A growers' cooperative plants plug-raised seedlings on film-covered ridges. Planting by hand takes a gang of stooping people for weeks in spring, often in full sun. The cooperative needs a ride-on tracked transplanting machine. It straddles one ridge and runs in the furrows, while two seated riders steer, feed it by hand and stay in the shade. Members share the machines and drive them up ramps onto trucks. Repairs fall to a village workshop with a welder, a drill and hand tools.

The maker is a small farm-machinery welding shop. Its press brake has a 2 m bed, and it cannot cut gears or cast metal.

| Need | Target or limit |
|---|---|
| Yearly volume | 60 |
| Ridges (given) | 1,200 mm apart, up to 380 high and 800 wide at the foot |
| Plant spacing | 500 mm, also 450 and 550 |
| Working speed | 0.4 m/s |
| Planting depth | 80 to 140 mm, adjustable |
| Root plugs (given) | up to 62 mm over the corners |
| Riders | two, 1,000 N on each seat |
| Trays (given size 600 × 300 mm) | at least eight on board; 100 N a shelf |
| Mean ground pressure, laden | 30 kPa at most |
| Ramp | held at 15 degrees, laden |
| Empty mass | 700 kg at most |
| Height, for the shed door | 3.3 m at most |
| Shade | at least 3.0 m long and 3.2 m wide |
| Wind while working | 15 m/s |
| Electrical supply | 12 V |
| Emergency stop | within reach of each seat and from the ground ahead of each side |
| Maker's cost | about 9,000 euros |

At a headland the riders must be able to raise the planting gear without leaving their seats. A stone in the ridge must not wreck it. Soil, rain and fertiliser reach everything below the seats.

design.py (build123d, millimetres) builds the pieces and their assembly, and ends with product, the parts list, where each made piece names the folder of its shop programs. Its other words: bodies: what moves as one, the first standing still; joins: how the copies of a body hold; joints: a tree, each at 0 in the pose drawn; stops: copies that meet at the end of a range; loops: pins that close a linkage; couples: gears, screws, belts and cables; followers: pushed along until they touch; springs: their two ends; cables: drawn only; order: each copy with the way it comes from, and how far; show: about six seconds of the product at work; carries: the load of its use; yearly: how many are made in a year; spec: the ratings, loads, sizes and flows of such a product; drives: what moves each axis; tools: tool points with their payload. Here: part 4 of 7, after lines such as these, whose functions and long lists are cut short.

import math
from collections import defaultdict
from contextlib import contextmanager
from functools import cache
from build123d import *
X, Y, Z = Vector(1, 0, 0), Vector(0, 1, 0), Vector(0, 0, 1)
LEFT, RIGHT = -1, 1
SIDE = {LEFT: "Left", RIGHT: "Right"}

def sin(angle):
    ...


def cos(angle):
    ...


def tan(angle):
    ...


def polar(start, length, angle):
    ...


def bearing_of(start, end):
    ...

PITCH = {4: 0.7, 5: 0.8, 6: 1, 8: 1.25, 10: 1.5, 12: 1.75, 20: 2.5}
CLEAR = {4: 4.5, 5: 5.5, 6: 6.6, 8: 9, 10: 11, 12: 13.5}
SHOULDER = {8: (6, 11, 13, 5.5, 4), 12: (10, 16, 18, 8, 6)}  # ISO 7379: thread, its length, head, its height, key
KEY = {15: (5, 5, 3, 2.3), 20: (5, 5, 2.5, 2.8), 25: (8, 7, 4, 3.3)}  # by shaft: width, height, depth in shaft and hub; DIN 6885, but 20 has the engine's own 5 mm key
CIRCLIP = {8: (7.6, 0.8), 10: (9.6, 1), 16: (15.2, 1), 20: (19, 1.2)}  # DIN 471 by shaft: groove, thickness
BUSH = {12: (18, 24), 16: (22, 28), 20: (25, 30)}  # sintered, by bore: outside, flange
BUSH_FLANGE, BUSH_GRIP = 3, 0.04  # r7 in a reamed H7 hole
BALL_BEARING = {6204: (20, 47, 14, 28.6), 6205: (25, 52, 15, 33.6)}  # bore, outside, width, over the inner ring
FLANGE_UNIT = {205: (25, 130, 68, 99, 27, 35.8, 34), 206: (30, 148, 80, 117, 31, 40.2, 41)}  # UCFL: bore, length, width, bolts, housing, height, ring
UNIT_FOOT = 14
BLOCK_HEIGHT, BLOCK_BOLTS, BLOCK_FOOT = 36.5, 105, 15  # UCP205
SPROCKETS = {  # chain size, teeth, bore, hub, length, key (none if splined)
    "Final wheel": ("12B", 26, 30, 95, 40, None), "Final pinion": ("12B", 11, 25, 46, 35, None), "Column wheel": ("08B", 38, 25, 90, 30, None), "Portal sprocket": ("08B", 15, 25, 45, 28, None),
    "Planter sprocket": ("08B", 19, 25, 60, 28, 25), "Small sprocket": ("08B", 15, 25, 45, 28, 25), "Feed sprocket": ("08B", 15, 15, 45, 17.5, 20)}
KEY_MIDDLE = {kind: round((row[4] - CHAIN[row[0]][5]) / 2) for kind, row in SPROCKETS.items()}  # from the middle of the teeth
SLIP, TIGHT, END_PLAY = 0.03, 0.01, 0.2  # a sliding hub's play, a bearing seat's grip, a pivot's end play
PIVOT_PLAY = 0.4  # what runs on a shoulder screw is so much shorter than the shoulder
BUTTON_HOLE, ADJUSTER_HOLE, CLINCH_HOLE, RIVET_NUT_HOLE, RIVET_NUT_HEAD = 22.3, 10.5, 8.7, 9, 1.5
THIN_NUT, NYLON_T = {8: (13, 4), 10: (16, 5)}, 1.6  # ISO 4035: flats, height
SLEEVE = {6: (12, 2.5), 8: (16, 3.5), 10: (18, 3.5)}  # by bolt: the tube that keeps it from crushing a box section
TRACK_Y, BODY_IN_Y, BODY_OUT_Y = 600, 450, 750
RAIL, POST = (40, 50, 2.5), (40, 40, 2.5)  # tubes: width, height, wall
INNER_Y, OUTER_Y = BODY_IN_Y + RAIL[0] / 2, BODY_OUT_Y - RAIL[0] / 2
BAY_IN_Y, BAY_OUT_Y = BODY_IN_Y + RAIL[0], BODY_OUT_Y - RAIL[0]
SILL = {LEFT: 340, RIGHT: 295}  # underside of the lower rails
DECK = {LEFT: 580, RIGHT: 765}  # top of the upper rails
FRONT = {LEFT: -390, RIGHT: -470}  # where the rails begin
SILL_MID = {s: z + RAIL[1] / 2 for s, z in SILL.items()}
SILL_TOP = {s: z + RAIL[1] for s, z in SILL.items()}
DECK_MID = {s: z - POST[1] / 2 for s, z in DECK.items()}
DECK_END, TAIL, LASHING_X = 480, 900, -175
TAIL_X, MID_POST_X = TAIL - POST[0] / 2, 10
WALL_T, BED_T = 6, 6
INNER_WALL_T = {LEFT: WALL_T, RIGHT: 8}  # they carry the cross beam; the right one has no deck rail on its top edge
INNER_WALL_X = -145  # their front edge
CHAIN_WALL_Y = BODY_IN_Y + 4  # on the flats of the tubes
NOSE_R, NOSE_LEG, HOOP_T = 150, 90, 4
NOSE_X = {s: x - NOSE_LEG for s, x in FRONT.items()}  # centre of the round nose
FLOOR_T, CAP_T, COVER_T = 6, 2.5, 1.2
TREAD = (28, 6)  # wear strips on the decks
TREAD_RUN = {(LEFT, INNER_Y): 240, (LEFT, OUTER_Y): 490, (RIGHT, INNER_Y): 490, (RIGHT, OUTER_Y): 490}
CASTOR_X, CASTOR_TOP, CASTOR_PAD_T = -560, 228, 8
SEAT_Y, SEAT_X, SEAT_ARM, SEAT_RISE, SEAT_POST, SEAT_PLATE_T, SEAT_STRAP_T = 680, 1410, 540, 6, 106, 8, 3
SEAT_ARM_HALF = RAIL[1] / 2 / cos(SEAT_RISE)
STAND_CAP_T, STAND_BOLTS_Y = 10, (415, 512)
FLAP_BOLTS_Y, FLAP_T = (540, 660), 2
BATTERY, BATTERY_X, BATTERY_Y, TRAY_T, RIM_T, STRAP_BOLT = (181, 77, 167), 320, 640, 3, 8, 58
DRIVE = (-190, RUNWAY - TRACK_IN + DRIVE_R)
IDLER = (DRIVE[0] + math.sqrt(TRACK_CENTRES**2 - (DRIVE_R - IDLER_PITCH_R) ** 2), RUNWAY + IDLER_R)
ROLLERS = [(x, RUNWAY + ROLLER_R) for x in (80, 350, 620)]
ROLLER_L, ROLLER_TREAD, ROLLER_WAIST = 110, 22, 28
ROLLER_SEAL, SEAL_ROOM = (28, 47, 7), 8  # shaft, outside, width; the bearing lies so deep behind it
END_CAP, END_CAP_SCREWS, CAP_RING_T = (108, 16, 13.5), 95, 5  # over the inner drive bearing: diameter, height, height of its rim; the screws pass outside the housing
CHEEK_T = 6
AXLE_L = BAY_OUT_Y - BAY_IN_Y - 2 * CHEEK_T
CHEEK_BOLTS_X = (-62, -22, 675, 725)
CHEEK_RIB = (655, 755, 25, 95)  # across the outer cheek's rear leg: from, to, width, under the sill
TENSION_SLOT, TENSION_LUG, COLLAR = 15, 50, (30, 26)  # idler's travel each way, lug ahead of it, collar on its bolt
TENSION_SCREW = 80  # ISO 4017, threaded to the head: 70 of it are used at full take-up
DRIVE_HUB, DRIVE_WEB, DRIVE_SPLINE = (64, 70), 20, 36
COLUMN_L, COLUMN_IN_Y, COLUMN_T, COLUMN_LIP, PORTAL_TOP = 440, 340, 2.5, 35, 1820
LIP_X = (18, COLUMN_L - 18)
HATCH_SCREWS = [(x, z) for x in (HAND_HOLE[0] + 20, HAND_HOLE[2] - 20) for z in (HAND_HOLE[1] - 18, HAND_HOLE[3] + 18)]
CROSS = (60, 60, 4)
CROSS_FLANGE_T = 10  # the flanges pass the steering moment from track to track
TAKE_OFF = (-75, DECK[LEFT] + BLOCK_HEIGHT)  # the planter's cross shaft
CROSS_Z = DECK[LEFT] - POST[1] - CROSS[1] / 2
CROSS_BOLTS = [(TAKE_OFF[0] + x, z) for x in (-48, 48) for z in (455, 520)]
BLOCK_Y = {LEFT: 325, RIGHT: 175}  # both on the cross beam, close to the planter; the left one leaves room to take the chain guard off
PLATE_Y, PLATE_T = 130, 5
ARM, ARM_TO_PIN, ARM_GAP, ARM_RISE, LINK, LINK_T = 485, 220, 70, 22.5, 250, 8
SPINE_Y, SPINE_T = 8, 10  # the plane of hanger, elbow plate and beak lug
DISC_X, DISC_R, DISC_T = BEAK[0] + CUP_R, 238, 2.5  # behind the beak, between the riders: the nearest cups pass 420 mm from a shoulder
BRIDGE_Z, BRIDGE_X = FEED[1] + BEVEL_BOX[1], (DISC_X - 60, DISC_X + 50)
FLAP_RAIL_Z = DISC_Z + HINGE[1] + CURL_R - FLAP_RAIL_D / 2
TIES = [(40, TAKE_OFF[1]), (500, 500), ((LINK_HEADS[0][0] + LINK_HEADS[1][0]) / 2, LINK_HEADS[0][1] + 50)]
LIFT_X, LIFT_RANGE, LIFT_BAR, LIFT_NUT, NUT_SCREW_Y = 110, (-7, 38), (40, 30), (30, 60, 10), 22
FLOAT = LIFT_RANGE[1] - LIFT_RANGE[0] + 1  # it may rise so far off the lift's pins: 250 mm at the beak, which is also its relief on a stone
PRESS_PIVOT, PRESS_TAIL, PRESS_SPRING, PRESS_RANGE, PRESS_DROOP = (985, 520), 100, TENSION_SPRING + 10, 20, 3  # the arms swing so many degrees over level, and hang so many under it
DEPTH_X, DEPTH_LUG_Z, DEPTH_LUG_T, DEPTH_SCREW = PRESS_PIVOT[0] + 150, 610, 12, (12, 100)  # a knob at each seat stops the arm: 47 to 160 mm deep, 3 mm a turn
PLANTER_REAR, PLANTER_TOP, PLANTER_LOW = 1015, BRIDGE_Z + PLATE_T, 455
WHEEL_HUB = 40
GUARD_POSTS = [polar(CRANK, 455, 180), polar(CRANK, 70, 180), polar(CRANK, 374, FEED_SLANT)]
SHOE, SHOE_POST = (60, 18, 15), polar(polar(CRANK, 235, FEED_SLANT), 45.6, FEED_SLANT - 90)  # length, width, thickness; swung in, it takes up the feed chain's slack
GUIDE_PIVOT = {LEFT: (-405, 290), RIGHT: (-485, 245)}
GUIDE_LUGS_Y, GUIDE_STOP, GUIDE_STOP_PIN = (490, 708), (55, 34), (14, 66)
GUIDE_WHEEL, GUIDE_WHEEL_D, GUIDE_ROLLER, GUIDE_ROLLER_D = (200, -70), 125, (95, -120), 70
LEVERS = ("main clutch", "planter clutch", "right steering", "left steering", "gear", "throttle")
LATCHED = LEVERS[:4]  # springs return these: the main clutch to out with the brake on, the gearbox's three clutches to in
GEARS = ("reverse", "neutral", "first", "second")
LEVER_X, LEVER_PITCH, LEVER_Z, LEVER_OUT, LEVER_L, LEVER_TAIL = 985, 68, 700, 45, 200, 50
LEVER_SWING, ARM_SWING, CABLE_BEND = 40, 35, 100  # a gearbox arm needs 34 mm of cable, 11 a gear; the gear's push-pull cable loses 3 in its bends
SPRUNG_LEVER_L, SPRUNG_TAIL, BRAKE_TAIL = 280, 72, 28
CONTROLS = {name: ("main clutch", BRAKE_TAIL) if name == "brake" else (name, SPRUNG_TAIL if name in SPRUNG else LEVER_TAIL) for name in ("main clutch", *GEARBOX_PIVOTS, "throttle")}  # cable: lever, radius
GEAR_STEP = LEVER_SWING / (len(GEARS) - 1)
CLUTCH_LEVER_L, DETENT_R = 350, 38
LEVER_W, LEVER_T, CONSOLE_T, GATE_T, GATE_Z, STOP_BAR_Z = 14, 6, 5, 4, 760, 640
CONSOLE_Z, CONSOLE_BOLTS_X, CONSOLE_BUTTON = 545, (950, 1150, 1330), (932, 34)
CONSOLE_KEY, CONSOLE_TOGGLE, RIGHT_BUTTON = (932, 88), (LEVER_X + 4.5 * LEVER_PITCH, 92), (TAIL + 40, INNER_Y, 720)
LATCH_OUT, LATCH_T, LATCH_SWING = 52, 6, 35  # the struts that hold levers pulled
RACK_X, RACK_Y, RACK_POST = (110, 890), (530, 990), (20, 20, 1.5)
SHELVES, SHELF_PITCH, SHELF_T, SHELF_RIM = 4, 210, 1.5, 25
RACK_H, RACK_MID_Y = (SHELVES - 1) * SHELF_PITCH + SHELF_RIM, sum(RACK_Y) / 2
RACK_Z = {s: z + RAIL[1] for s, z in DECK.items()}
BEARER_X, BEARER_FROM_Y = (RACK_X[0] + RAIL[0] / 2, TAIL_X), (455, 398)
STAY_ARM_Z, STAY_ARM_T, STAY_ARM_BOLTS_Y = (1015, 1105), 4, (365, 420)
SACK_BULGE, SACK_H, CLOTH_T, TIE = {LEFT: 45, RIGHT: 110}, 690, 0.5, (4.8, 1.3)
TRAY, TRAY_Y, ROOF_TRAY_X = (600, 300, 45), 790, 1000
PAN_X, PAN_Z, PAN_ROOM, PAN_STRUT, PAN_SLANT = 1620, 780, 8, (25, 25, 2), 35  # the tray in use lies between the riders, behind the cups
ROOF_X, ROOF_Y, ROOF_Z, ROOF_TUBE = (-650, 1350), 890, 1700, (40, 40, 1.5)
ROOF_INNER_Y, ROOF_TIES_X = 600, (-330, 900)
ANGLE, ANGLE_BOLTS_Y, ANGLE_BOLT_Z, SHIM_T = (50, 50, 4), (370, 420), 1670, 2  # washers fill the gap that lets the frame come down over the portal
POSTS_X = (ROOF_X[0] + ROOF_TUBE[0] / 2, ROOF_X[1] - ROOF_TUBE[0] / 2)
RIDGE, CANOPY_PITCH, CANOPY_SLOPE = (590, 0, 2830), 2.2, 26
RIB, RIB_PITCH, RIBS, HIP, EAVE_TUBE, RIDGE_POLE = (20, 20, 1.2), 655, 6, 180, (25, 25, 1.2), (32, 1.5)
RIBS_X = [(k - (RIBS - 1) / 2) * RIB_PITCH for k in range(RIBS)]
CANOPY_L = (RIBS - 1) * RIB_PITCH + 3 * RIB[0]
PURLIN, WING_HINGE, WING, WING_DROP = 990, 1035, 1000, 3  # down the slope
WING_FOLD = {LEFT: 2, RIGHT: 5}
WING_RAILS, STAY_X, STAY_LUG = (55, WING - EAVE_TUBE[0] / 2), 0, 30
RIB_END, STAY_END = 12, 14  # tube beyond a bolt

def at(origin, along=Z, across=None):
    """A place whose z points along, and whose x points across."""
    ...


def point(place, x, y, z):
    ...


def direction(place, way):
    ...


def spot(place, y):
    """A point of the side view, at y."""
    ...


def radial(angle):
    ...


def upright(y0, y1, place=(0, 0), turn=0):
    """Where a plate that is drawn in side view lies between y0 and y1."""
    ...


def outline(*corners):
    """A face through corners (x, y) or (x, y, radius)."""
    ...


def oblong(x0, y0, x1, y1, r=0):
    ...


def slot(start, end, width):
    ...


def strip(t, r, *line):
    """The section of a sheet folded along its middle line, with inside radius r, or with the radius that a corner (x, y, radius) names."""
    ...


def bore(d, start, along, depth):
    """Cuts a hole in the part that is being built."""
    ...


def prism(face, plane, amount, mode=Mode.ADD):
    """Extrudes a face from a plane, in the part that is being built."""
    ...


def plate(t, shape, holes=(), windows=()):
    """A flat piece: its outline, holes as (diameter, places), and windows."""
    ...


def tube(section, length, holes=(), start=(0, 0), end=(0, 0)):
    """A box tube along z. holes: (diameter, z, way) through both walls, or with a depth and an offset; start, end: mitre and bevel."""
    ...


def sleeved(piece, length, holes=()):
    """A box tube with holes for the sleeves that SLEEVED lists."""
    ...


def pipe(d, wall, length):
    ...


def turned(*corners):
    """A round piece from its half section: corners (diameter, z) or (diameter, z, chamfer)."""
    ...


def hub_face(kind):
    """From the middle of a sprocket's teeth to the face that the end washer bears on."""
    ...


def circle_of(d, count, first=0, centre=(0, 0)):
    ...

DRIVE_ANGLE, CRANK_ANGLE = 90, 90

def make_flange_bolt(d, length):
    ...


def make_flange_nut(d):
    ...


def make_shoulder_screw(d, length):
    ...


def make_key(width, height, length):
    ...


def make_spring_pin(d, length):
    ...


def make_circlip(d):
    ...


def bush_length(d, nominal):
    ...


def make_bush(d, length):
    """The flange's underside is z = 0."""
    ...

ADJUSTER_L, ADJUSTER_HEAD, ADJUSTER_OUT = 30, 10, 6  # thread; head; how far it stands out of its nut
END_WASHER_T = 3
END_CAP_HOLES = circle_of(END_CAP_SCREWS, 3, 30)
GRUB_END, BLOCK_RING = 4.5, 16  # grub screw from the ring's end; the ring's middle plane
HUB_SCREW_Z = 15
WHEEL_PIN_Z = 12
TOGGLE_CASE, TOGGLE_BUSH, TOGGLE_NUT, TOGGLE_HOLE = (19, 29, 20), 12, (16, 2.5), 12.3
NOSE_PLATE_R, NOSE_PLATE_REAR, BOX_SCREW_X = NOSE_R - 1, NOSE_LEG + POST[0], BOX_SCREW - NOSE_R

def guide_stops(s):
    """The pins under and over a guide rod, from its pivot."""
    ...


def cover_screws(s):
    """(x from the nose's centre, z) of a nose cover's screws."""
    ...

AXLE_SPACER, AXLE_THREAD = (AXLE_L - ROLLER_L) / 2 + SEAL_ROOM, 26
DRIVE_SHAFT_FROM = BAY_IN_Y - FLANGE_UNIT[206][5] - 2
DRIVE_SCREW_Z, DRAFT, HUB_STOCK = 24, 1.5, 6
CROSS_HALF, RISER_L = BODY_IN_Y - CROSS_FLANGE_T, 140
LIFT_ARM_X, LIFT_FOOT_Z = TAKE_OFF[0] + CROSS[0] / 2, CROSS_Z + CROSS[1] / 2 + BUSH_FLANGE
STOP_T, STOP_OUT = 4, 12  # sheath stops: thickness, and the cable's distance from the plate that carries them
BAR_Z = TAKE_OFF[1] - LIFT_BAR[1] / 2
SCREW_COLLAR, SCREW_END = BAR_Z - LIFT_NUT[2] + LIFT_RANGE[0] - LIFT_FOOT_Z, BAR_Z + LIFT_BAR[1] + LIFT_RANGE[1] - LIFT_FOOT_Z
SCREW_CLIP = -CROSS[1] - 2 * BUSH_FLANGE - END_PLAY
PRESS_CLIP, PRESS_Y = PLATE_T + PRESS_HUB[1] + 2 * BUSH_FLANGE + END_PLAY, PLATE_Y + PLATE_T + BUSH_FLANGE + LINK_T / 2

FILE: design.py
def make_guide_roller():
    return turned((12.2, 0), (30, 0), (30, 2), (GUIDE_ROLLER_D, 2, 8), (GUIDE_ROLLER_D, WHEEL_HUB - PIVOT_PLAY, 8), (12.2, WHEEL_HUB - PIVOT_PLAY))


# ================================================================ levers
LEVERS_X = {name: LEVER_X + k * LEVER_PITCH for k, name in enumerate(LEVERS)}  # their middle planes; they are pulled toward the seat
CONSOLE_X, CONSOLE_FACE = (LEVER_X - 73, max(LEVERS_X.values()) + 25), CONSOLE_T - BODY_IN_Y
LEAN, GATE_TOP = LEVER_SWING / 2, GATE_Z + GATE_T
CABLE_OUT, GATE_PLAY = {name: round(LEVER_OUT + tail * cos(LEAN)) for name, (_, tail) in CONTROLS.items()}, 0.6
SHEATHS = [(LEVERS_X[lever], CABLE_OUT[name]) for name, (lever, _) in CONTROLS.items()]
STOP_BAR_LEG, STOP_BAR_BOLT_Z = 45, STOP_BAR_Z - 30
STOP_BAR_BOLTS = [LEVER_X + k * LEVER_PITCH for k in (0.5, 2.5, 4.5)]
LATCH_HALF, LATCH_PLAY, LATCH_Z = 5, 0.8, 2 * NYLON_T
DETENT = polar((0, 0), DETENT_R, 90 - LEAN)  # from the pivot: it faces a lever that isn't pulled
LATCH_REACH = LATCH_OUT + (GATE_TOP + LATCH_Z - LEVER_Z) * tan(LEAN) - LEVER_W / 2 / cos(LEAN) - LATCH_PLAY
LATCH_STOP = polar(polar((0, 0), 28, LATCH_SWING - 90), LATCH_HALF + 2, LATCH_SWING)


def latch_pivot(name):
    return LEVERS_X[name], LEVER_OUT + LATCH_OUT


def make_console():
    front, end = CONSOLE_X
    shape = outline((front, CONSOLE_Z - 20, 8), (end, CONSOLE_Z - 20, 8), (end, GATE_Z), (front, GATE_Z))
    return plate(CONSOLE_T, shape, [(CLEAR[8], [*[(x, CONSOLE_Z) for x in CONSOLE_BOLTS_X], *[(x, STOP_BAR_BOLT_Z) for x in STOP_BAR_BOLTS]])])


def make_lever_lug():
    return plate(LINK_T, outline((-LEVER_OUT, -24), (14, -14, 13), (14, 14, 13), (-LEVER_OUT, 24)), [(8, [(0, 0)])])


def make_detent_lug():
    """Also carries the gear lever's plunger."""
    y, z = DETENT
    return plate(LINK_T, outline((-LEVER_OUT, -24), (14, -14, 13), (y + 15, z + 12, 11), (-LEVER_OUT, z + 12)), [(8, [(0, 0), DETENT])])


def make_switch_lug():
    """The same lug, tapped M8 x 1 for the main clutch's switch."""
    return make_detent_lug()


def make_lever_gate():
    """The ends of its slots stop the levers; a notch marks each gear, and a long one neutral."""
    (front, end), far, half = CONSOLE_X, LEVER_W / 2 / cos(LEAN) + (GATE_TOP - LEVER_Z) * tan(LEAN) + 0.1, LEVER_T / 2 + GATE_PLAY
    slots = [oblong(x - half, LEVER_OUT - far, x + half, LEVER_OUT + far) for x in LEVERS_X.values()]
    marks = {gear: LEVER_OUT + (GATE_TOP - LEVER_Z) * tan(LEAN - k * GEAR_STEP) for k, gear in enumerate(GEARS)}
    notches = [slot((LEVERS_X["gear"], y), (LEVERS_X["gear"] + (18 if gear == "neutral" else 8), y), GATE_T) for gear, y in marks.items()]
    pivots = [latch_pivot(name) for name in LATCHED]
    pins = [(x + LATCH_STOP[0], y + LATCH_STOP[1]) for x, y in pivots]
    return plate(GATE_T, oblong(front, -CONSOLE_T - 4, end, LEVER_OUT + LATCH_OUT + 15, 4), [(BUTTON_HOLE, [CONSOLE_BUTTON, CONSOLE_KEY]), (TOGGLE_HOLE, [CONSOLE_TOGGLE]), (6.1, pivots), (4, pins)], slots + notches)


def make_lever_latch():
    """Swung in, it lies along x as a strut behind the lever, whose spring pushes straight at its pivot; the lip stops it there."""
    half, end, lip = LATCH_HALF, LATCH_REACH, LEVER_T / 2
    shape = outline((-10, -10, 9), (10, -10, 8), (18, -half, 8), (end - 0.5, -half), (end, 0), (end, lip), (end + 8, lip), (end + 8, lip + 8, 3), (end - 8, lip + 8, 3), (end - 16, half, 5),
                    (18, half, 8), (10, 10, 8), (-10, 10, 9))
    return plate(LATCH_T, shape, [(8.1, [(0, 0)])])


def make_sheath_bar():
    """Its shelf, whose top is z = 0, takes the thrust of the seven sheaths."""
    t, (first, *_, last) = STOP_T, LEVERS_X.values()
    with BuildPart() as bar:
        prism(strip(t, t, (t / 2, -STOP_BAR_LEG), (t / 2, -t / 2), (max(CABLE_OUT.values()) + 16, -t / 2)), Plane.YZ.offset(first - 20), last - first + 40)
        for x, y in SHEATHS:
            bore(ADJUSTER_HOLE, (x, y, 0), -Z, t)
        for x in STOP_BAR_BOLTS:
            bore(CLEAR[8], (x, 0, STOP_BAR_BOLT_Z - STOP_BAR_Z), Y, t)
    return bar.part


def hand_lever(length, tails=(LEVER_TAIL,), sector=(), detents=()):
    half, end = LEVER_W / 2, max(tails) + 6
    shape = outline((-half, length), (-half, 30, 20), (-14, 10, 15), (-14, -14, 13), (10, -14, 15), (end, -6, 5), (end, 6, 5), *(sector or [(half, 12, 12)]), (half, length))
    return plate(LEVER_T, shape, [(8.1, [(0, 0)]), (4, [*[(tail, 0) for tail in tails], *detents])])


def make_lever():
    return hand_lever(SPRUNG_LEVER_L, [SPRUNG_TAIL])


def make_throttle_lever():
    return hand_lever(LEVER_L)


def make_clutch_lever():
    """It pulls the belt clutch in and the travel brake off."""
    return hand_lever(CLUTCH_LEVER_L, [LEVER_TAIL, BRAKE_TAIL])


def make_gear_lever():
    """The plunger's ball drops into one hole for each gear."""
    sector = [(*polar((0, 0), DETENT_R + 14, 50), 25), (LEVER_W / 2, DETENT_R + 9, 3)]
    return hand_lever(LEVER_L, sector=sector, detents=[polar((0, 0), DETENT_R, 90 - k * GEAR_STEP) for k in range(len(GEARS))])


def make_button_bracket():
    return plate(GATE_T, outline((TAIL - RIGHT_BUTTON[0], -20), (24, -22, 12), (24, 22, 12), (TAIL - RIGHT_BUTTON[0], 20)), [(BUTTON_HOLE, [(0, 0)])])


# ================================================================ tray racks
def bearer(end, start):
    return sleeved(f"{end} bearer", RACK_Y[1] - start)


def make_front_bearer():
    return bearer("Front", BEARER_FROM_Y[0])


def make_rear_bearer():
    return bearer("Rear", BEARER_FROM_Y[1])


def make_rack_post():
    return tube(RACK_POST, RACK_H)


def make_stayed_rack_post():
    return sleeved("Stayed rack post", RACK_H)


def make_shelf():
    t, side, (front, rear) = SHELF_T, RACK_Y[1] - RACK_POST[1] - RACK_MID_Y - SHELF_T / 2, RACK_X
    with BuildPart() as shelf:
        prism(strip(t, t, (-side, SHELF_RIM), (-side, t / 2), (side, t / 2), (side, SHELF_RIM)), Plane.YZ.offset(front), rear - front)
        for k in range(4):
            prism(oblong(front + 45 + 180 * k, 28 - side, front + 195 + 180 * k, side - 28, 15), Plane.XY, t, Mode.SUBTRACT)
        for way in SIDE:
            bore(22, (BEARER_X[0] + 1, way * (OUTER_Y - RACK_MID_Y), 0), Z, t)  # for a bolt's head
    return shelf.part


PAN_RIB_L, PAN_RIB_Z = TRAY[0] - 20, PAN_Z - EAVE_TUBE[1] / 2


def make_tray_pan():
    t, half_y, half_x = SHELF_T, TRAY[0] / 2 + PAN_ROOM, TRAY[1] / 2 + PAN_ROOM
    with BuildPart() as pan:
        for plane, half, reach in ((Plane.XZ, half_x, half_y - 3 * t), (Plane.YZ, half_y, half_x - 3 * t)):
            prism(strip(t, t, (-half, SHELF_RIM), (-half, t / 2), (half, t / 2), (half, SHELF_RIM)), plane.offset(-reach), 2 * reach)
        for way in SIDE:
            for y in (-195, 0, 195):
                prism(oblong(way * 25, y - 82, way * 130, y + 82, 15), Plane.XY, t, Mode.SUBTRACT)
    return pan.part


def make_pan_rib():
    return tube(EAVE_TUBE, PAN_RIB_L)


def make_pan_strut():
    return tube(PAN_STRUT, round((PAN_Z - EAVE_TUBE[1] - CONSOLE_Z) / sin(PAN_SLANT), 2), start=(0, PAN_SLANT), end=(0, PAN_SLANT - 90))


STAY_ARM_END = (RACK_X[0] + RACK_POST[0] / 2, -RACK_Y[0] + STAY_ARM_T / 2)


def make_rack_stay():
    t, (low, high) = STAY_ARM_T, STAY_ARM_Z
    knee, bend = (-t / 2, -BODY_IN_Y - 14), (RACK_X[0] - 22, STAY_ARM_END[1])
    run = math.dist(knee, bend)
    middle = Plane(origin=knee, x_dir=Vector(*bend) - Vector(*knee), z_dir=(Vector(*bend) - Vector(*knee)).cross(Z))
    fork = outline((-200, high - 14), (12, high - 14), (run - 10, low - 14), (300, low - 14), (300, low + 14), (run - 6, low + 14), (36, high - 14), (300, high - 14), (300, high + 14), (-200, high + 14))
    with BuildPart() as stay:
        prism(strip(t, t, (-t / 2, -COLUMN_IN_Y + 15), knee, bend, (STAY_ARM_END[0] + 12, STAY_ARM_END[1])), Plane.XY.offset(low - 20), high - low + 40)
        extrude(middle * fork, 200, both=True, mode=Mode.INTERSECT)
        for y in STAY_ARM_BOLTS_Y:
            bore(CLEAR[6], (-t, -y, high), X, t)
        for z in STAY_ARM_Z:
            bore(CLEAR[6], (STAY_ARM_END[0], -RACK_Y[0], z), Y, t)
    return stay.part


SACK_HEM, SACK_W, SACK_TIES = 75, RACK_Y[1] - RACK_Y[0], RACK_H / 2 - 40
TIE_HOLE, TIE_LEG = 6, (RIB[0] + TIE[1]) / 2


def sack_screen(s):
    """Tied to the rack's front posts at its top and bottom; the wind bellies it out between."""
    t, bulge, half = CLOTH_T, SACK_BULGE[s], SACK_H / 2
    free = half - SACK_HEM
    lean = 2 * math.degrees(math.atan2(bulge, free))
    belly = (-t / 2 - free * tan(lean), 0, round((free / cos(lean) - 15) / tan(lean)))
    line = [(-t / 2, -half), (-t / 2, -free), belly, (-t / 2, free), (-t / 2, half)]
    with BuildPart() as sack:
        prism(strip(t, 20, *line), Plane.XZ.offset(-SACK_W / 2), SACK_W)
        for y in SIDE:
            for z in SIDE:
                bore(TIE_HOLE, (0, y * (SACK_W / 2 - RACK_POST[1] / 2 - TIE_LEG), z * SACK_TIES), -X, t)
    return sack.part


def make_left_sack_screen():
    return sack_screen(LEFT)


def make_right_sack_screen():
    return sack_screen(RIGHT)


# ================================================================ overhead frame and canopy
ROOF_MID_Y, ROOF_MID_Z, ROOF_TOP = ROOF_Y - ROOF_TUBE[0] / 2, ROOF_Z + ROOF_TUBE[1] / 2, ROOF_Z + ROOF_TUBE[1]
CANOPY, HINGE_Z = Pos(*RIDGE) * Rot(0, -CANOPY_PITCH, 0), (RIB[1] - WING_DROP) / 2


def slope(s):
    """The underside of a roof half: y runs down it from the ridge (up it on the left), z out of it."""
    return CANOPY * Rot(-s * CANOPY_SLOPE, 0, 0)


def wing(s):
    """Likewise for a wing, from its hinge."""
    return slope(s) * Pos(0, s * WING_HINGE, HINGE_Z) * Rot(-s * WING_FOLD[s], 0, 0) * Pos(0, 0, -HINGE_Z - WING_DROP)


def make_roof_side_rail():
    return tube(ROOF_TUBE, ROOF_X[1] - ROOF_X[0])


def make_roof_end_rail():
    return tube(ROOF_TUBE, 2 * (ROOF_Y - ROOF_TUBE[0]))


def make_roof_inner_rail():
    return tube(ROOF_TUBE, ROOF_X[1] - ROOF_X[0] - 2 * ROOF_TUBE[0])


def make_roof_tie():
    return tube(ROOF_TUBE, 2 * ROOF_INNER_Y - ROOF_TUBE[0])


def make_roof_angle():
    w, h, t = ANGLE
    with BuildPart() as angle:
        prism(outline((0, 0), (w, 0), (w, t), (t, t), (t, h), (0, h)), Plane.XY.offset(-ROOF_Y), 2 * ROOF_Y)
        for s in SIDE:
            for y in ANGLE_BOLTS_Y:
                bore(CLEAR[10], (0, ROOF_Z - ANGLE_BOLT_Z, s * y), X, t)
    return angle.part


def canopy_post(s, x):
    """Its top is cut to the purlin's underside."""
    n, under = direction(slope(s), Z), point(slope(s), 0, 0, -ROOF_TUBE[1])
    length = round((under - Vector(x, s * ROOF_MID_Y, ROOF_TOP)).dot(n) / n.Z, 2)
    return tube(ROOF_TUBE, length, end=(math.degrees(math.atan(-n.X / n.Z)), math.degrees(math.atan(-n.Y / n.Z))))


def make_left_front_canopy_post():
    return canopy_post(LEFT, POSTS_X[0])


def make_right_front_canopy_post():
    return canopy_post(RIGHT, POSTS_X[0])


def make_left_rear_canopy_post():
    return canopy_post(LEFT, POSTS_X[1])


def make_right_rear_canopy_post():
    return canopy_post(RIGHT, POSTS_X[1])


def make_purlin():
    return tube(ROOF_TUBE, CANOPY_L)


def make_ridge_pole():
    return pipe(*RIDGE_POLE, CANOPY_L - HIP)


HIP_ANGLE, RAFTER_L = math.degrees(math.atan2(HIP, PURLIN)), WING_HINGE + 15


def make_rafter():
    return sleeved("Rafter", RAFTER_L)


def make_hip_rafter():
    return tube(RIB, 1020)


def make_wing_rib():
    return sleeved("Wing rib", WING + RIB_END)


def make_wing_rail():
    return tube(EAVE_TUBE, CANOPY_L)


def make_stay_lug():
    return plate(4, outline((-12, 0), (12, 0), (14, STAY_LUG + 14, 12), (-14, STAY_LUG + 14, 12)), [(CLEAR[6], [(0, STAY_LUG)])])


def stay_lugs(s):
    """The places of a wing stay's lugs, on the overhead frame and under the eave."""
    eave = wing(s) * at((STAY_X, s * WING_RAILS[1], -EAVE_TUBE[1]), X, -Y)
    axis = direction(CANOPY, X)
    x = eave.position.X + (eave.position.Z - ROOF_TOP - 0.01) * axis.Z / axis.X
    return at((x, s * ROOF_MID_Y, ROOF_TOP + 0.01), axis, Y), eave


def stay_span(s):
    low, high = (point(lug, 0, STAY_LUG, 0) for lug in stay_lugs(s))
    return round((high - low).length, 1)


def wing_stay(s):
    return sleeved(f"{SIDE[s]} wing stay", stay_span(s) + 2 * STAY_END)


def make_left_wing_stay():
    return wing_stay(LEFT)


def make_right_wing_stay():
    return wing_stay(RIGHT)


SPARE_POLE, POLE_BLOCKS_Y, POLE_EYES_Y = (16, 1.5, 1660), (-450, 450), (-810, -350, 140)


def make_front_pole():
    return pipe(*SPARE_POLE)


def make_pole_block():
    return tube(RIB, 110)


def make_pole_eye():
    middle = RIB[1] + SPARE_POLE[0] / 2
    return plate(LINK_T, outline((-17, 0), (17, 0), (17, middle + 17, 16), (-17, middle + 17, 16)), [(SPARE_POLE[0] + 0.4, [(0, middle)])])


CLOTH_FROM, ROOF_TIES, WING_TIES = (-9, 22), (70, 930), (110, 940)  # down the slope: where the cloths begin, and where they are tied


def rafter(k, s):
    """The place of a rafter on its slope; the first one leans back to the ridge."""
    lean = HIP_ANGLE * (k == 0)
    return at((RIBS_X[k] + HIP * (k == 0), 2 * s * (k == 0), RIB[1] / 2), (-sin(lean), s * cos(lean), 0), (-s * cos(lean), -sin(lean), 0))


def make_roof_cloth():
    front, rear, start, end = -CANOPY_L / 2 + 10, CANOPY_L / 2, CLOTH_FROM[0], WING_HINGE + 45
    holes = [point(rafter(k, RIGHT), way * TIE_LEG, -RIB[1] / 2, y) for k in range(RIBS) for y in ROOF_TIES for way in SIDE]
    return plate(CLOTH_T, outline((front + HIP, start), (rear, start), (rear, end), (front, end), (front, PURLIN)), [(TIE_HOLE, holes)])


def make_wing_cloth():
    holes = [(x + RIB[0] + way * TIE_LEG, y) for x in RIBS_X for y in WING_TIES for way in SIDE if x < RIBS_X[-1] or way < 0]
    return plate(CLOTH_T, oblong(-CANOPY_L / 2, CLOTH_FROM[1], CANOPY_L / 2, WING), [(TIE_HOLE, holes)])


# ================================================================ sleeves in the box tubes that bolts cross
SLEEVED = {  # section, and bolts: size, place along the tube, way, offset
    **{f"{SIDE[s]} outer sill": (RAIL, [(10, x - FRONT[s], X) for x in CHEEK_BOLTS_X]) for s in SIDE},
    **{f"{SIDE[s]} inner sill": (RAIL, [(10, x - FRONT[s], X) for x in CHEEK_BOLTS_X + LIP_X]) for s in SIDE},
    **{f"{SIDE[s]} outer deck rail": (POST, [(8, BEARER_X[0] - FRONT[s], Y)]) for s in SIDE},
    **{f"{SIDE[s]} inner deck rail": (POST, [(8, BEARER_X[0] - FRONT[s], Y), *[(10, x - FRONT[s], X) for x in LIP_X]]) for s in SIDE},
    "Rear sill tie": (RAIL, [(8, y - BAY_IN_Y, Y) for y in FLAP_BOLTS_Y]),
    "Console arm": (POST, [(8, x - TAIL, X) for x in CONSOLE_BOLTS_X]),
    "Block riser": (POST, [(10, (RISER_L + way * BLOCK_BOLTS) / 2, Y) for way in SIDE]),
    "Front bearer": (RAIL, [(8, y - BEARER_FROM_Y[0], Y) for y in (INNER_Y, OUTER_Y)]),
    "Rear bearer": (RAIL, [(8, y - BEARER_FROM_Y[1], Y) for y in STAND_BOLTS_Y]),
    "Stayed rack post": (RACK_POST, [(6, z - RACK_Z[LEFT], Y) for z in STAY_ARM_Z]),
    "Rafter": (RIB, [(6, WING_HINGE, X, -WING_DROP / 2)]),
    "Wing rib": (RIB, [(6, RIB_END, X, WING_DROP / 2)]),
    **{f"{SIDE[s]} wing stay": (RIB, [(6, STAY_END + z, X) for z in (0, stay_span(s))]) for s in SIDE},
}


def crush_sleeve(d, length):
    return pipe(*SLEEVE[d], length)


def make_sleeve_m10x40():
    return crush_sleeve(10, POST[0])


def make_sleeve_m8x50():
    return crush_sleeve(8, RAIL[1])


def make_sleeve_m8x40():
    return crush_sleeve(8, POST[0])


def make_sleeve_m6x20():
    return crush_sleeve(6, RIB[0])


# ================================================================ where the pieces go, in the order of assembly
places, bodies, fasteners = defaultdict(list), defaultdict(list), {}
joins, order, joints, couples, followers, stops, loops, springs = [], [], [], [], [], [], [], []
benches, carriers = [order], ["frame"]
BRIGHT, ZINC, DARK, RUBBER = "steel", "zinc steel", "blackened steel", "black rubber"
BOLT_LENGTHS = (10, 12, 16, 20, 25, 30, 35, 40, 45, 50, 55, 60, 65, 70, 80, 90, 100, 110)


def xyz(vector):
    return [round(c, 4) for c in Vector(vector)]


def copy_of(piece, place, body=None):
    places[piece].append(place)
    bodies[body or carriers[-1]].append(f"{piece}-{len(places[piece])}")
    return f"{piece}-{len(places[piece])}"


def step(copies, way=Z, far=60):
    """way: where the copies come from, a list of moves, how they are laid in place, or the step's own words."""
    if not isinstance(way, dict):
        way = {"in_place": way} if isinstance(way, str) else {"path": [xyz(move) for move in way]} if isinstance(way, list) else {"from": xyz(way), "travel": far}
    benches[-1].append({"put": list(copies), **way})


def put(piece, place, way=Z, far=60):
    copy = copy_of(piece, place)
    if piece not in SLEEVED:
        step([copy], way, far)
        return copy
    with group(copy.lower(), way, far):
        step([copy])
        section, bolts = SLEEVED[piece]
        for d, z, along, *offset in bolts:
            length = section[0 if along == X else 1]
            weld(f"Sleeve M{d}x{length}", place * at(Z * z + Z.cross(along) * sum(offset) - along * length / 2, along), direction(place, along), copy)
    return copy


def fix(how, piece, place, way, *others, far=60):
    copy = put(piece, place, way, far)
    joins.extend([copy, other, how] for other in others)
    return copy


def weld(piece, place, way, *others, far=60):
    return fix("weld", piece, place, way, *others, far=far)


def unit(parts, way=Z, far=60):
    """The parts (piece, place, body) of a bought unit, which go in together."""
    copies = [copy_of(*part) for part in parts]
    step(copies, way, far)
    return copies


@contextmanager
def group(name, way=Z, far=100):
    benches.append([])
    yield
    steps = benches.pop()
    benches[-1].append({"group": name, "steps": steps})
    step([f"@{name}"], way, far)


@contextmanager
def moving(body):
    carriers.append(body)
    yield
    carriers.pop()


def joint(body, origin, axis, on="frame", kind="hinge", **more):
    joints.append({"name": body, "type": kind, "on": on, "moves": body, "at": xyz(origin), "axis": xyz(axis), **more})


def couple(follows, drive, between, **how):
    couples.append({"follows": follows, "drive": drive, "between": list(between), **how})


def pulled(follows, drive, ratio=1):
    couples.append({"follows": follows, "drive": drive, "ratio": ratio, "cable": True})


def stop(body, value, *between):
    stops.append({"joint": body, "at": value, "between": list(between)})


def spring(piece, start, end, way):
    """start, end: (body, point)"""
    copy = put(piece, at(start[1], end[1] - start[1]), way, 40)
    springs.append({"copy": copy, "from": [start[0], xyz(start[1])], "to": [end[0], xyz(end[1])]})
    return copy


def on_shaft(centre, y, way, angle=0):
    return at(spot(centre, y), Y * way, radial(angle))


# ---------------------------------------------------------------- fasteners
def thread(d, start, end, male=False, pitch=None):
    return {"male": male, "d": d, "pitch": pitch or PITCH[d], "from": xyz(start), "to": xyz(end)}


def bought(name, material, finish, grams, threads=None):
    return {"bought": name, "material": material, "finish": finish, "grams": grams, **({"threads": threads} if threads else {})}


def stock(piece, name, shape=None, material="steel", finish=ZINC, threads=None):
    """Lists a fastener when it is first used."""
    if piece not in fasteners:
        fasteners[piece] = bought(name, material, finish, round(shape.volume * 0.00785, 1), threads) if shape else {"bought": name, "finish": finish}
    return piece


def way_in(way, far, then):
    return [way * far, *then] if then else way, far


def screw(d, length, head, into, then=()):
    threaded = min(length - PITCH[d], 2 * d + 6)
    piece = stock(f"Bolt M{d}x{length}", f"serrated hex flange bolt M{d} x {length}, class 8.8, zinc plated, DIN 6921", make_flange_bolt(d, length), "steel, class 8.8",
                  threads=[thread(d, (0, 0, threaded - length), (0, 0, -length), True)])
    return put(piece, at(head, -into), *way_in(-into, length + 1, then))


def nut(d, seat, way, far, then=()):
    piece = stock(f"Nut M{d}", f"serrated flange nut M{d}, class 8, zinc plated, DIN 6923", make_flange_nut(d), "steel, class 8", threads=[thread(d, (0, 0, 0), (0, 0, d))])
    return put(piece, at(seat, way), *way_in(way, far, then))


def bolt(d, head, into, grip, then=(), nut_then=()):
    length = next(n for n in BOLT_LENGTHS if n >= grip + d + PITCH[d])
    screw(d, length, head, into, then)
    nut(d, Vector(head) + into * grip, into, length - grip + 1, nut_then)


def cap_screw(d, length, head, into):
    return put(stock(f"Cap screw M{d}x{length}", f"ISO4762 M{d}x{length}"), at(head, -into), -into, length + 1)


def set_screw(d, length, hub, z, shaft_d, then=()):
    """It stands along the hub's y, and bears on the shaft."""
    way = direction(hub, Y)
    return put(stock(f"Set screw M{d}x{length}", f"ISO4026 M{d}x{length}", finish=DARK), at(point(hub, 0, (shaft_d - SLIP) / 2 + length, z), way), *way_in(way, length + 8, then))


def lock_nut(d, seat, way):
    return put(f"Thin nut M{d}", at(seat, way), way, 12)


def clinch_nut(seat, way, host):
    fix("press", "Clinch nut", at(seat, way), way, host, far=8)


def shoulder_screw(d, length, foot, way, then=(), locked=0):
    """locked: the tapped plate's thickness, if a thin nut follows behind it."""
    size, reach, *_ = SHOULDER[d]
    piece = stock(f"Shoulder screw {d}x{length}", f"shoulder screw {d} x {length}, M{size}, ISO 7379, 12.9, with locking patch", make_shoulder_screw(d, length), "alloy steel, class 12.9", DARK,
                  [thread(size, (0, 0, -2.5), (0, 0, -reach), True)])
    copy = put(piece, at(foot, way), *way_in(way, length + reach + 1, then))
    if locked:
        lock_nut(size, foot - way * locked, -way)
    return copy


def key(d, length, hub, z):
    """It lies in the shaft, toward the hub's x."""
    width, height, depth, _ = KEY[d]
    piece = stock(f"Key {width}x{height}x{length}", f"parallel key DIN6885 A {width} x {height} x {length}, steel C45", make_key(width, height, length), "steel C45", BRIGHT)
    return put(piece, at(point(hub, d / 2 - depth, 0, z), direction(hub, X), direction(hub, Z)), direction(hub, X), depth + 1)


def spring_pin(d, length, start, along, *tight_in, way=None):
    piece = stock(f"Spring pin {d}x{length}", f"slotted spring pin ISO 8752 {d} x {length}, heavy duty", make_spring_pin(d, length), "spring steel", DARK)
    return fix("press", piece, at(start, along), way or along, *tight_in, far=length + 1)


def circlip(d, start, along, shaft_):
    t = CIRCLIP[d][1]
    piece = stock(f"Circlip {d}", f"external circlip for a {d} mm shaft, {t} thick", make_circlip(d), "spring steel", DARK)
    return fix("snap", piece, at(start, along), along, shaft_, far=8)


def bush(d, length, seat, way, host):
    outside, flange = BUSH[d]
    piece = stock(f"Bush {d}x{length}", f"flanged sintered bush {d} x {outside} x {bush_length(d, length):g}, flange {flange} x {BUSH_FLANGE}", make_bush(d, length), "sintered bronze", "bronze")
    return fix("press", piece, at(seat, way), way, host, far=length)


def adjuster(seat, way):
    """Clamps a cable adjuster in a sheath stop; way: toward the sheath."""
    lock_nut(10, seat, way)
    put("Cable adjuster", at(seat + way * (THIN_NUT[10][1] + ADJUSTER_OUT), way), way, ADJUSTER_L + 1)
    put("Thin nut M10", at(seat - way * STOP_T, -way), -way, 16)


def bearing(kind, place, way, inner_body, outer_body):
    return unit([(f"{kind} bearing inner ring", place, inner_body), (f"{kind} bearing outer ring", place, outer_body)], way, 80)


def flange_unit(size, centre, y, way, wall, body, angle, far=45, then=(), capped=False):
    """Bolts a bearing unit to a wall; gives what tightens it on the shaft."""
    d, _, _, bolts, _, height, _ = FLANGE_UNIT[size]
    ring, foot = on_shaft(centre, y, way, angle), UNIT_FOOT + CAP_RING_T * capped
    unit([(f"Flange unit {size} housing", on_shaft(centre, y, way)), (f"Flange unit {size} ring", ring, body)], *way_in(Y * way, far, then))
    if capped:
        put("Cap ring", on_shaft(centre, y + way * UNIT_FOOT, way), Y * way, 30)
    for place in circle_of(bolts, 2, 0, centre):
        bolt(12, spot(place, y + way * foot), -Y * way, foot + wall, [Y * way * 30])
    return 6, 6, ring, height - GRUB_END, d


def keyed_sprocket(kind, place, way, far=40, keyed=True):
    _, _, d, hub, _, key_length = SPROCKETS[kind]
    if keyed:
        key(d, key_length, place, KEY_MIDDLE[kind])
    copy = put(kind, place, way, far)
    set_screw(6, max(n for n in (10, 16, 25) if n <= (hub - d) / 2), place, HUB_SCREW_Z, d)
    return copy


def splined_sprocket(kind, place, way, reach=25):
    """An end washer and its screw, set with thread locker, draw it against the shaft's shoulder; the spline takes all the torque."""
    copy, face, out = put(kind, place, way, 50), point(place, 0, 0, -hub_face(kind)), -direction(place, Z)
    put("End washer", at(face, out), out, reach)
    screw(8, 20, face + out * END_WASHER_T, -out, [out * reach])
    return copy


def chain(piece, first, y):
    return put(piece, on_shaft(first, y, -1), "wound")


def stop_button(name, face, t, on="frame"):
    """face: the panel's front, with z toward the hand."""
    out = direction(face, Z)
    body, head = unit([("Stop button body", face), ("Stop button head", face, name)], out, 20)
    put("Stop button nut", face * Pos(0, 0, -t - 6), -out, 15)
    put("Stop button contacts", face, -out, 10)
    joint(name, face.position, -out, on, "slide", range=[0, 5], holds_by=[head, body])
    buttons[name] = face


buttons, guide_pins, planter_rests = {}, {}, []


# ---------------------------------------------------------------- side frames and crawlers
def along_x(x, y, z):
    return at((x, y, z), X, Y)

def side_frame(s):
    side, across, centre = SIDE[s], Y * s, s * TRACK_Y
    rows = {"inner": INNER_Y, "outer": OUTER_Y}
    flat = Rot(0, 0, 0 if s == RIGHT else 180)
    inner = put(f"{side} inner sill", along_x(FRONT[s], s * INNER_Y, SILL_MID[s]))
    ties = [weld(f"{end} sill tie", at((x, s * BAY_IN_Y, SILL_MID[s]), across, X), across, inner) for end, x in (("Front", FRONT[s] + RAIL[0] / 2), ("Rear", TAIL_X))]
    sills = {"inner": inner, "outer": weld(f"{side} outer sill", along_x(FRONT[s], s * OUTER_Y, SILL_MID[s]), across, *ties)}
    standing = {row: [] for row in rows}
    for row, y in rows.items():
        front = [FRONT[s] + POST[0] / 2] * (s == LEFT or row == "inner")  # the engine slides out sideways, where no post stands
        for x in front + [DECK_END - POST[0] / 2] + [MID_POST_X] * (s == RIGHT and row == "inner"):
            standing[row].append(weld(f"{side} post", Pos(x, s * y, SILL_TOP[s]), Z, sills[row]))
    mid_post = standing["inner"][-1:] if s == RIGHT else []
    wall = weld(f"{side} inner wall", upright(s * BODY_IN_Y, s * (BODY_IN_Y + INNER_WALL_T[s])), Z, inner, *mid_post, far=250)
    if s == LEFT:
        standing["inner"].append(wall)
        standing["outer"].append(weld("Left outer wall", upright(-BAY_OUT_Y, -BAY_OUT_Y - WALL_T), Z, sills["outer"]))
        weld("Lashing eye", upright(-OUTER_Y, -OUTER_Y - WALL_T, (LASHING_X, SILL_TOP[s])), Z, sills["outer"])
        tray = weld("Battery tray", Pos(BATTERY_X, 0, SILL_TOP[s]) * flat, Z, *sills.values(), far=200)
        weld("Battery rim", Pos(BATTERY_X, -BATTERY_Y, SILL_TOP[s] + TRAY_T), Z, tray)
    else:
        weld("Wall rib", along_x(INNER_WALL_X, BODY_IN_Y + INNER_WALL_T[s], SILL_TOP[s]), Z, wall, inner)
        for piece in ("Engine bed", "Gearbox bed"):
            weld(piece, Pos(0, 0, SILL_TOP[s]), Z, *sills.values())
    decks = {row: weld(f"{side} {row} deck rail", along_x(FRONT[s], s * y, DECK_MID[s]), Z, *standing[row]) for row, y in rows.items()}
    if s == RIGHT:
        screen = weld("Chain wall", upright(CHAIN_WALL_Y, CHAIN_WALL_Y + COVER_T), -Y, inner, decks["inner"], *standing["inner"][1:])
        for place in HATCH_SCREWS:
            clinch_nut(spot(place, CHAIN_WALL_Y), -Y, screen)
    for x in (FRONT[s] + POST[0] / 2, DECK_END - POST[0] / 2):
        weld("Deck tie", at((x, s * BAY_IN_Y, DECK_MID[s]), across, X), Z, *decks.values())
    for row, y in rows.items():
        weld("Long tread strip" if TREAD_RUN[s, y] > 300 else "Short tread strip", along_x(FRONT[s], s * y, DECK[s] + TREAD[1] / 2), Z, decks[row])
    low, high = (weld("Nose hoop", Pos(NOSE_X[s], centre, z), -X, *rails.values()) for z, rails in ((SILL[s], sills), (DECK[s] - POST[1], decks)))
    for row, out in (("inner", -s), ("outer", s)):
        upper, lower = ((NOSE_X[s] + x, z) for x, z in cover_screws(s))
        face = centre + out * (NOSE_R - HOOP_T)
        host = weld("Cover tab", upright(face, face + out * HOOP_T, lower), -X, standing[row][0], far=10) if s == LEFT else low
        clinch_nut(spot(upper, face), -Y * out, high)
        clinch_nut(spot(lower, face), -Y * out, host)
    cap = weld("Nose cap", Pos(NOSE_X[s], centre, DECK[s]), Z, high)
    clinch_nut((NOSE_X[s] + BOX_SCREW_X, centre, DECK[s]), -Z, cap)
    floor = weld("Nose floor", Pos(NOSE_X[s], centre, SILL[s] - FLOOR_T), -Z, low, *sills.values())
    stem = weld(f"{side} castor stem", Pos(CASTOR_X, centre, CASTOR_TOP + CASTOR_PAD_T), -Z, floor)
    weld("Castor pad", Pos(CASTOR_X, centre, CASTOR_TOP), -Z, stem)
    lugs = [weld(f"{side} guide lug", upright(s * y, s * (y + LINK_T), GUIDE_PIVOT[s]), -Z, floor) for y in GUIDE_LUGS_Y]
    pins = [weld("Guide stop", at(spot(GUIDE_PIVOT[s], s * GUIDE_LUGS_Y[1]) + spot(place, 0), across), across, lugs[1], far=12) for place in guide_stops(s)]
    weld("Foot plate", Pos(0, centre, SILL_TOP[s]), Z, *sills.values())
    weld("Foot guard", upright(s * (OUTER_Y + 8), s * (OUTER_Y + 11), (0, SILL_TOP[s])), Z, sills["outer"])
    stand = weld(f"{side} rack stand", Pos(TAIL_X, s * INNER_Y, SILL_TOP[s]), Z, inner)
    weld("Stand cap", Pos(TAIL_X, s * INNER_Y, DECK[s] - STAND_CAP_T) * flat, Z, stand)
    if s == LEFT:
        outrigger = weld("Console arm", along_x(TAIL, -INNER_Y, CONSOLE_Z), X, stand)
        strut = weld("Pan strut", at((PAN_X, -BODY_IN_Y, CONSOLE_Z), (0, cos(PAN_SLANT), sin(PAN_SLANT)), -X), Y, outrigger)
        rib = weld("Pan rib", at((PAN_X, -PAN_RIB_L / 2, PAN_RIB_Z), Y, X), Z, strut)
        weld("Tray pan", Pos(PAN_X, 0, PAN_Z), Z, rib)
    else:
        weld("Button bracket", Pos(*RIGHT_BUTTON) * Pos(0, 0, -GATE_T), X, stand)
    arm = weld("Seat arm", at((TAIL, s * SEAT_Y, SILL_TOP[s] - SEAT_ARM_HALF), radial(SEAT_RISE), Y), X, ties[1])
    weld("Seat strap", Pos(TAIL, s * SEAT_Y, SILL_TOP[s]), Z, arm, ties[1], sills["outer"])
    post = weld("Seat post", Pos(SEAT_X, s * SEAT_Y, seat_z(s) - SEAT_POST), Z, arm)
    weld("Seat plate", Pos(SEAT_X, s * SEAT_Y, seat_z(s)), Z, post)
    return pins


def seat_z(s):
    return SILL_TOP[s] + (SEAT_X - TAIL) * tan(SEAT_RISE) + SEAT_POST


def track_wheel(piece, name, centre, s):
    """A roller or idler on its two bearings and axle; grease fills the room behind the seals, which run on the spacers."""
    base, width = on_shaft(centre, s * TRACK_Y - AXLE_L / 2, 1), BALL_BEARING[6204][2]
    with group(name, Y * s, 30):
        with moving(name):
            wheel_ = put(piece, base * Pos(0, 0, AXLE_SPACER - SEAL_ROOM))
        first = bearing("Roller", base * Pos(0, 0, AXLE_SPACER), -Y, None, name)
        axle = put("Roller axle", base, Y, AXLE_L)
        second = bearing("Roller", base * Pos(0, 0, AXLE_L - AXLE_SPACER - width), Y, None, name)
        for inner, outer in (first, second):
            joins.extend([[inner, axle, "press"], [outer, wheel_, "press"]])
        with moving(name):
            for way in SIDE:
                fix("press", "Roller seal", on_shaft(centre, s * TRACK_Y + way * ROLLER_L / 2, -way), Y * way, wheel_)
        put("Axle spacer", base, -Y)
        put("Axle spacer", base * Pos(0, 0, AXLE_L - AXLE_SPACER), Y)
    joint(name, spot(centre, s * TRACK_Y), -Y)
    return wheel_


def crawler(s):
    side, body, across = SIDE[s], f"{SIDE[s].lower()} track", Y * s
    faces = {-1: s * BAY_IN_Y, 1: s * BAY_OUT_Y}

    def cheek(out):
        with group(f"{side.lower()} {'outer' if out > 0 else 'inner'} cheek", across * out, 120):
            copy = put(f"{side} track cheek", upright(faces[out], faces[out] - s * out * CHEEK_T))
            weld("Tension lug", at((IDLER[0] - TENSION_LUG - 10, faces[out], IDLER[1]), X, -Z * s * out), across * out, copy)
            if out > 0:
                weld("Cheek rib", at((sum(CHEEK_RIB[:2]) / 2, faces[out], SILL[s] - CHEEK_RIB[3]), Z, X * s), across, copy)

    def axle_bolts(out):
        way = across * out
        for centre in ROLLERS:
            screw(12, 25, spot(centre, faces[out]), -way)
        put("Tension collar", at(spot(IDLER, faces[out]), way), way, 30)
        screw(12, 50, spot(IDLER, faces[out]) + way * COLLAR[1], -way)
        line = spot(IDLER, faces[out]) + way * (COLLAR[1] / 2 + 3)
        nut(10, line - X * (TENSION_LUG + 10), -X, 12)
        put("Tension screw", at(line - X * (COLLAR[0] / 2 + TENSION_SCREW), -X), -X, TENSION_SCREW + 1)

    cheek(-1)
    idler = track_wheel("Track idler", f"{side.lower()} idler", IDLER, s)
    rollers = [track_wheel("Track roller", f"{side.lower()} roller {k + 1}", centre, s) for k, centre in enumerate(ROLLERS)]
    axle_bolts(-1)
    grubs = [flange_unit(206, DRIVE, faces[-1], -s, CHEEK_T, body, DRIVE_ANGLE, capped=True)]
    hub = on_shaft(DRIVE, s * TRACK_Y, s, DRIVE_ANGLE)
    with moving(body):
        put("Drive shaft", on_shaft(DRIVE, s * DRIVE_SHAFT_FROM, s, DRIVE_ANGLE), across, 80)
        sprocket_ = put("Drive sprocket", hub, across, 230)
        set_screw(8, 12, hub, DRIVE_SCREW_Z, DRIVE_SPLINE)
    track = put("Track", on_shaft(DRIVE, s * TRACK_Y, -1), "wound")  # endless: it is laid on from the side, with the idler slack
    cheek(1)
    axle_bolts(1)
    grubs.append(flange_unit(206, DRIVE, faces[1], s, CHEEK_T, body, DRIVE_ANGLE, 90))
    with moving(body):
        for grub in grubs:
            set_screw(*grub)
    cap = on_shaft(DRIVE, faces[-1] - s * FLANGE_UNIT[206][4], -s)
    put("Bearing cap", cap, -across, 20)
    for x, y in END_CAP_HOLES:
        cap_screw(5, 30, point(cap, x, y, END_CAP[2]), across)
    joint(body, spot(DRIVE, s * TRACK_Y), -Y)
    couple(f"{side.lower()} idler", body, (idler, sprocket_), belt=track)
    for k, roller_ in enumerate(rollers):
        couple(f"{side.lower()} roller {k + 1}", body, (roller_, sprocket_), belt=track)


def side_body(s):
    side = SIDE[s].lower()
    with group(f"{side} side", Y * s, 150):
        with group(f"{side} side frame"):
            guide_pins[s] = side_frame(s)
        with group(f"{side} crawler", -Z, 420):
            crawler(s)
        for x in CHEEK_BOLTS_X:
            bolt(10, (x, s * BODY_IN_Y, SILL_MID[s]), Y * s, RAIL[0] + CHEEK_T)
        for x in CHEEK_BOLTS_X[2:]:
            bolt(10, (x, s * BODY_OUT_Y, SILL_MID[s]), -Y * s, RAIL[0] + CHEEK_T)
        put("Mud flap", Pos(TAIL_X, s * TRACK_Y, SILL[s]), [-Z * 5, X * 120])
        for y, strap in zip(FLAP_BOLTS_Y, (0, SEAT_STRAP_T)):
            bolt(8, (TAIL_X, s * y, SILL_TOP[s] + strap), -Z, strap + RAIL[1] + FLAP_T)


def cross_beam():
    x = TAKE_OFF[0]
    with group("cross beam", Y, 60):
        beam = put("Cross beam", at((x, -CROSS_HALF, CROSS_Z), Y, X))
        for s in SIDE:
            weld("Cross beam flange", upright(s * CROSS_HALF, s * BODY_IN_Y), Y * s, beam)
            weld("Block riser", along_x(x - RISER_L / 2, s * BLOCK_Y[s], DECK_MID[LEFT]), Z, beam)
        bracket = weld("Lift bracket", along_x(LIFT_ARM_X, 0, CROSS_Z), X, beam)
        for way in SIDE:
            bush(16, 12, (LIFT_X, 0, CROSS_Z + way * CROSS[1] / 2), Z * way, bracket)


def cross_beam_bolts(s):
    for place in CROSS_BOLTS:
        bolt(10, spot(place, s * (BODY_IN_Y + INNER_WALL_T[s])), -Y * s, INNER_WALL_T[s] + CROSS_FLANGE_T)


# ---------------------------------------------------------------- planter
def lift():
    """The planter comes down over the screw and the nut; then the hand wheel goes on."""
    turns = 360 / PITCH[20]
    with moving("lift"):
        screw_ = put("Lift screw", Pos(LIFT_X, 0, LIFT_FOOT_Z), Z, 80)
        circlip(16, (LIFT_X, 0, LIFT_FOOT_Z + SCREW_CLIP - 0.05), -Z, screw_)
    with moving("lift nut"), group("lift nut", Z, 130):
        bar = put("Lift bar", at((LIFT_X, 0, TAKE_OFF[1]), Y, -X))
        nut_ = put("Lift nut", Pos(LIFT_X, 0, BAR_Z), -Z, 30)
        for way in SIDE:
            cap_screw(6, 25, (LIFT_X, way * NUT_SCREW_Y, BAR_Z - LIFT_NUT[2]), Z)
    planter()
    with moving("lift"):
        wheel_ = put("Hand wheel", Pos(LIFT_X, 0, LIFT_FOOT_Z + SCREW_END), Z, 40)
        spring_pin(5, 32, (LIFT_X - 16, 0, LIFT_FOOT_Z + SCREW_END + WHEEL_PIN_Z), X, wheel_, screw_)
    joint("lift", (LIFT_X, 0, LIFT_FOOT_Z), -Z, range=[turns * mm for mm in LIFT_RANGE])
    joint("lift nut", (LIFT_X, 0, BAR_Z), Z, kind="slide", range=list(LIFT_RANGE))
    couple("lift nut", "lift", (nut_, screw_), ratio=1 / turns)
    stop("lift nut", LIFT_RANGE[0], nut_, screw_)
    stop("lift nut", LIFT_RANGE[1], bar, wheel_)
    joint("planter", spot(TAKE_OFF, 0), -Y, range=[round(bearing_of((TAKE_OFF[0], 0), (LIFT_X, z)), 1) for z in (LIFT_RANGE[0] - 0.5, LIFT_RANGE[0] + FLOAT)])


def planter_frame():
    with group("planter frame"):
        left = put("Planter side", upright(-PLATE_Y, -PLATE_Y - PLATE_T))
        ties = [weld("Planter tie", at(spot(place, -PLATE_Y), Y, X), Y, left) for place in TIES]
        bridge = weld("Feeder bridge", Pos(DISC_X, 0, BRIDGE_Z), Y, left)
        right = weld("Planter side", upright(PLATE_Y, PLATE_Y + PLATE_T), Y, *ties, bridge)
        weld("Link hanger", upright(SPINE_Y, SPINE_Y + SPINE_T), -Z, ties[2])
        for place in GUARD_POSTS:
            weld("Chain guard post", on_shaft(place, -PLATE_Y - PLATE_T, -1), -Y, left)
        weld("Shoe post", on_shaft(SHOE_POST, -PLATE_Y - PLATE_T, -1), -Y, left)
        walls = {LEFT: left, RIGHT: right}
        pivots = {s: weld("Press pivot", on_shaft(PRESS_PIVOT, s * PLATE_Y, s), Y * s, walls[s]) for s in SIDE}
        for s in SIDE:
            weld("Depth lug", at((DEPTH_X, s * PRESS_Y, DEPTH_LUG_Z), Z, X * s), Z, walls[s])
        lid_ = weld("Planter lid", Pos(DISC_X, 0, PLANTER_TOP), Z, left, right)
        rail = weld("Flap rail", at((DISC_X, 0, FLAP_RAIL_Z), Z, -X), Z, left, right)
        weld("Disc skirt", Pos(DISC_X, 0, PLANTER_TOP + COVER_T), Z, lid_)
        return walls, pivots, rail
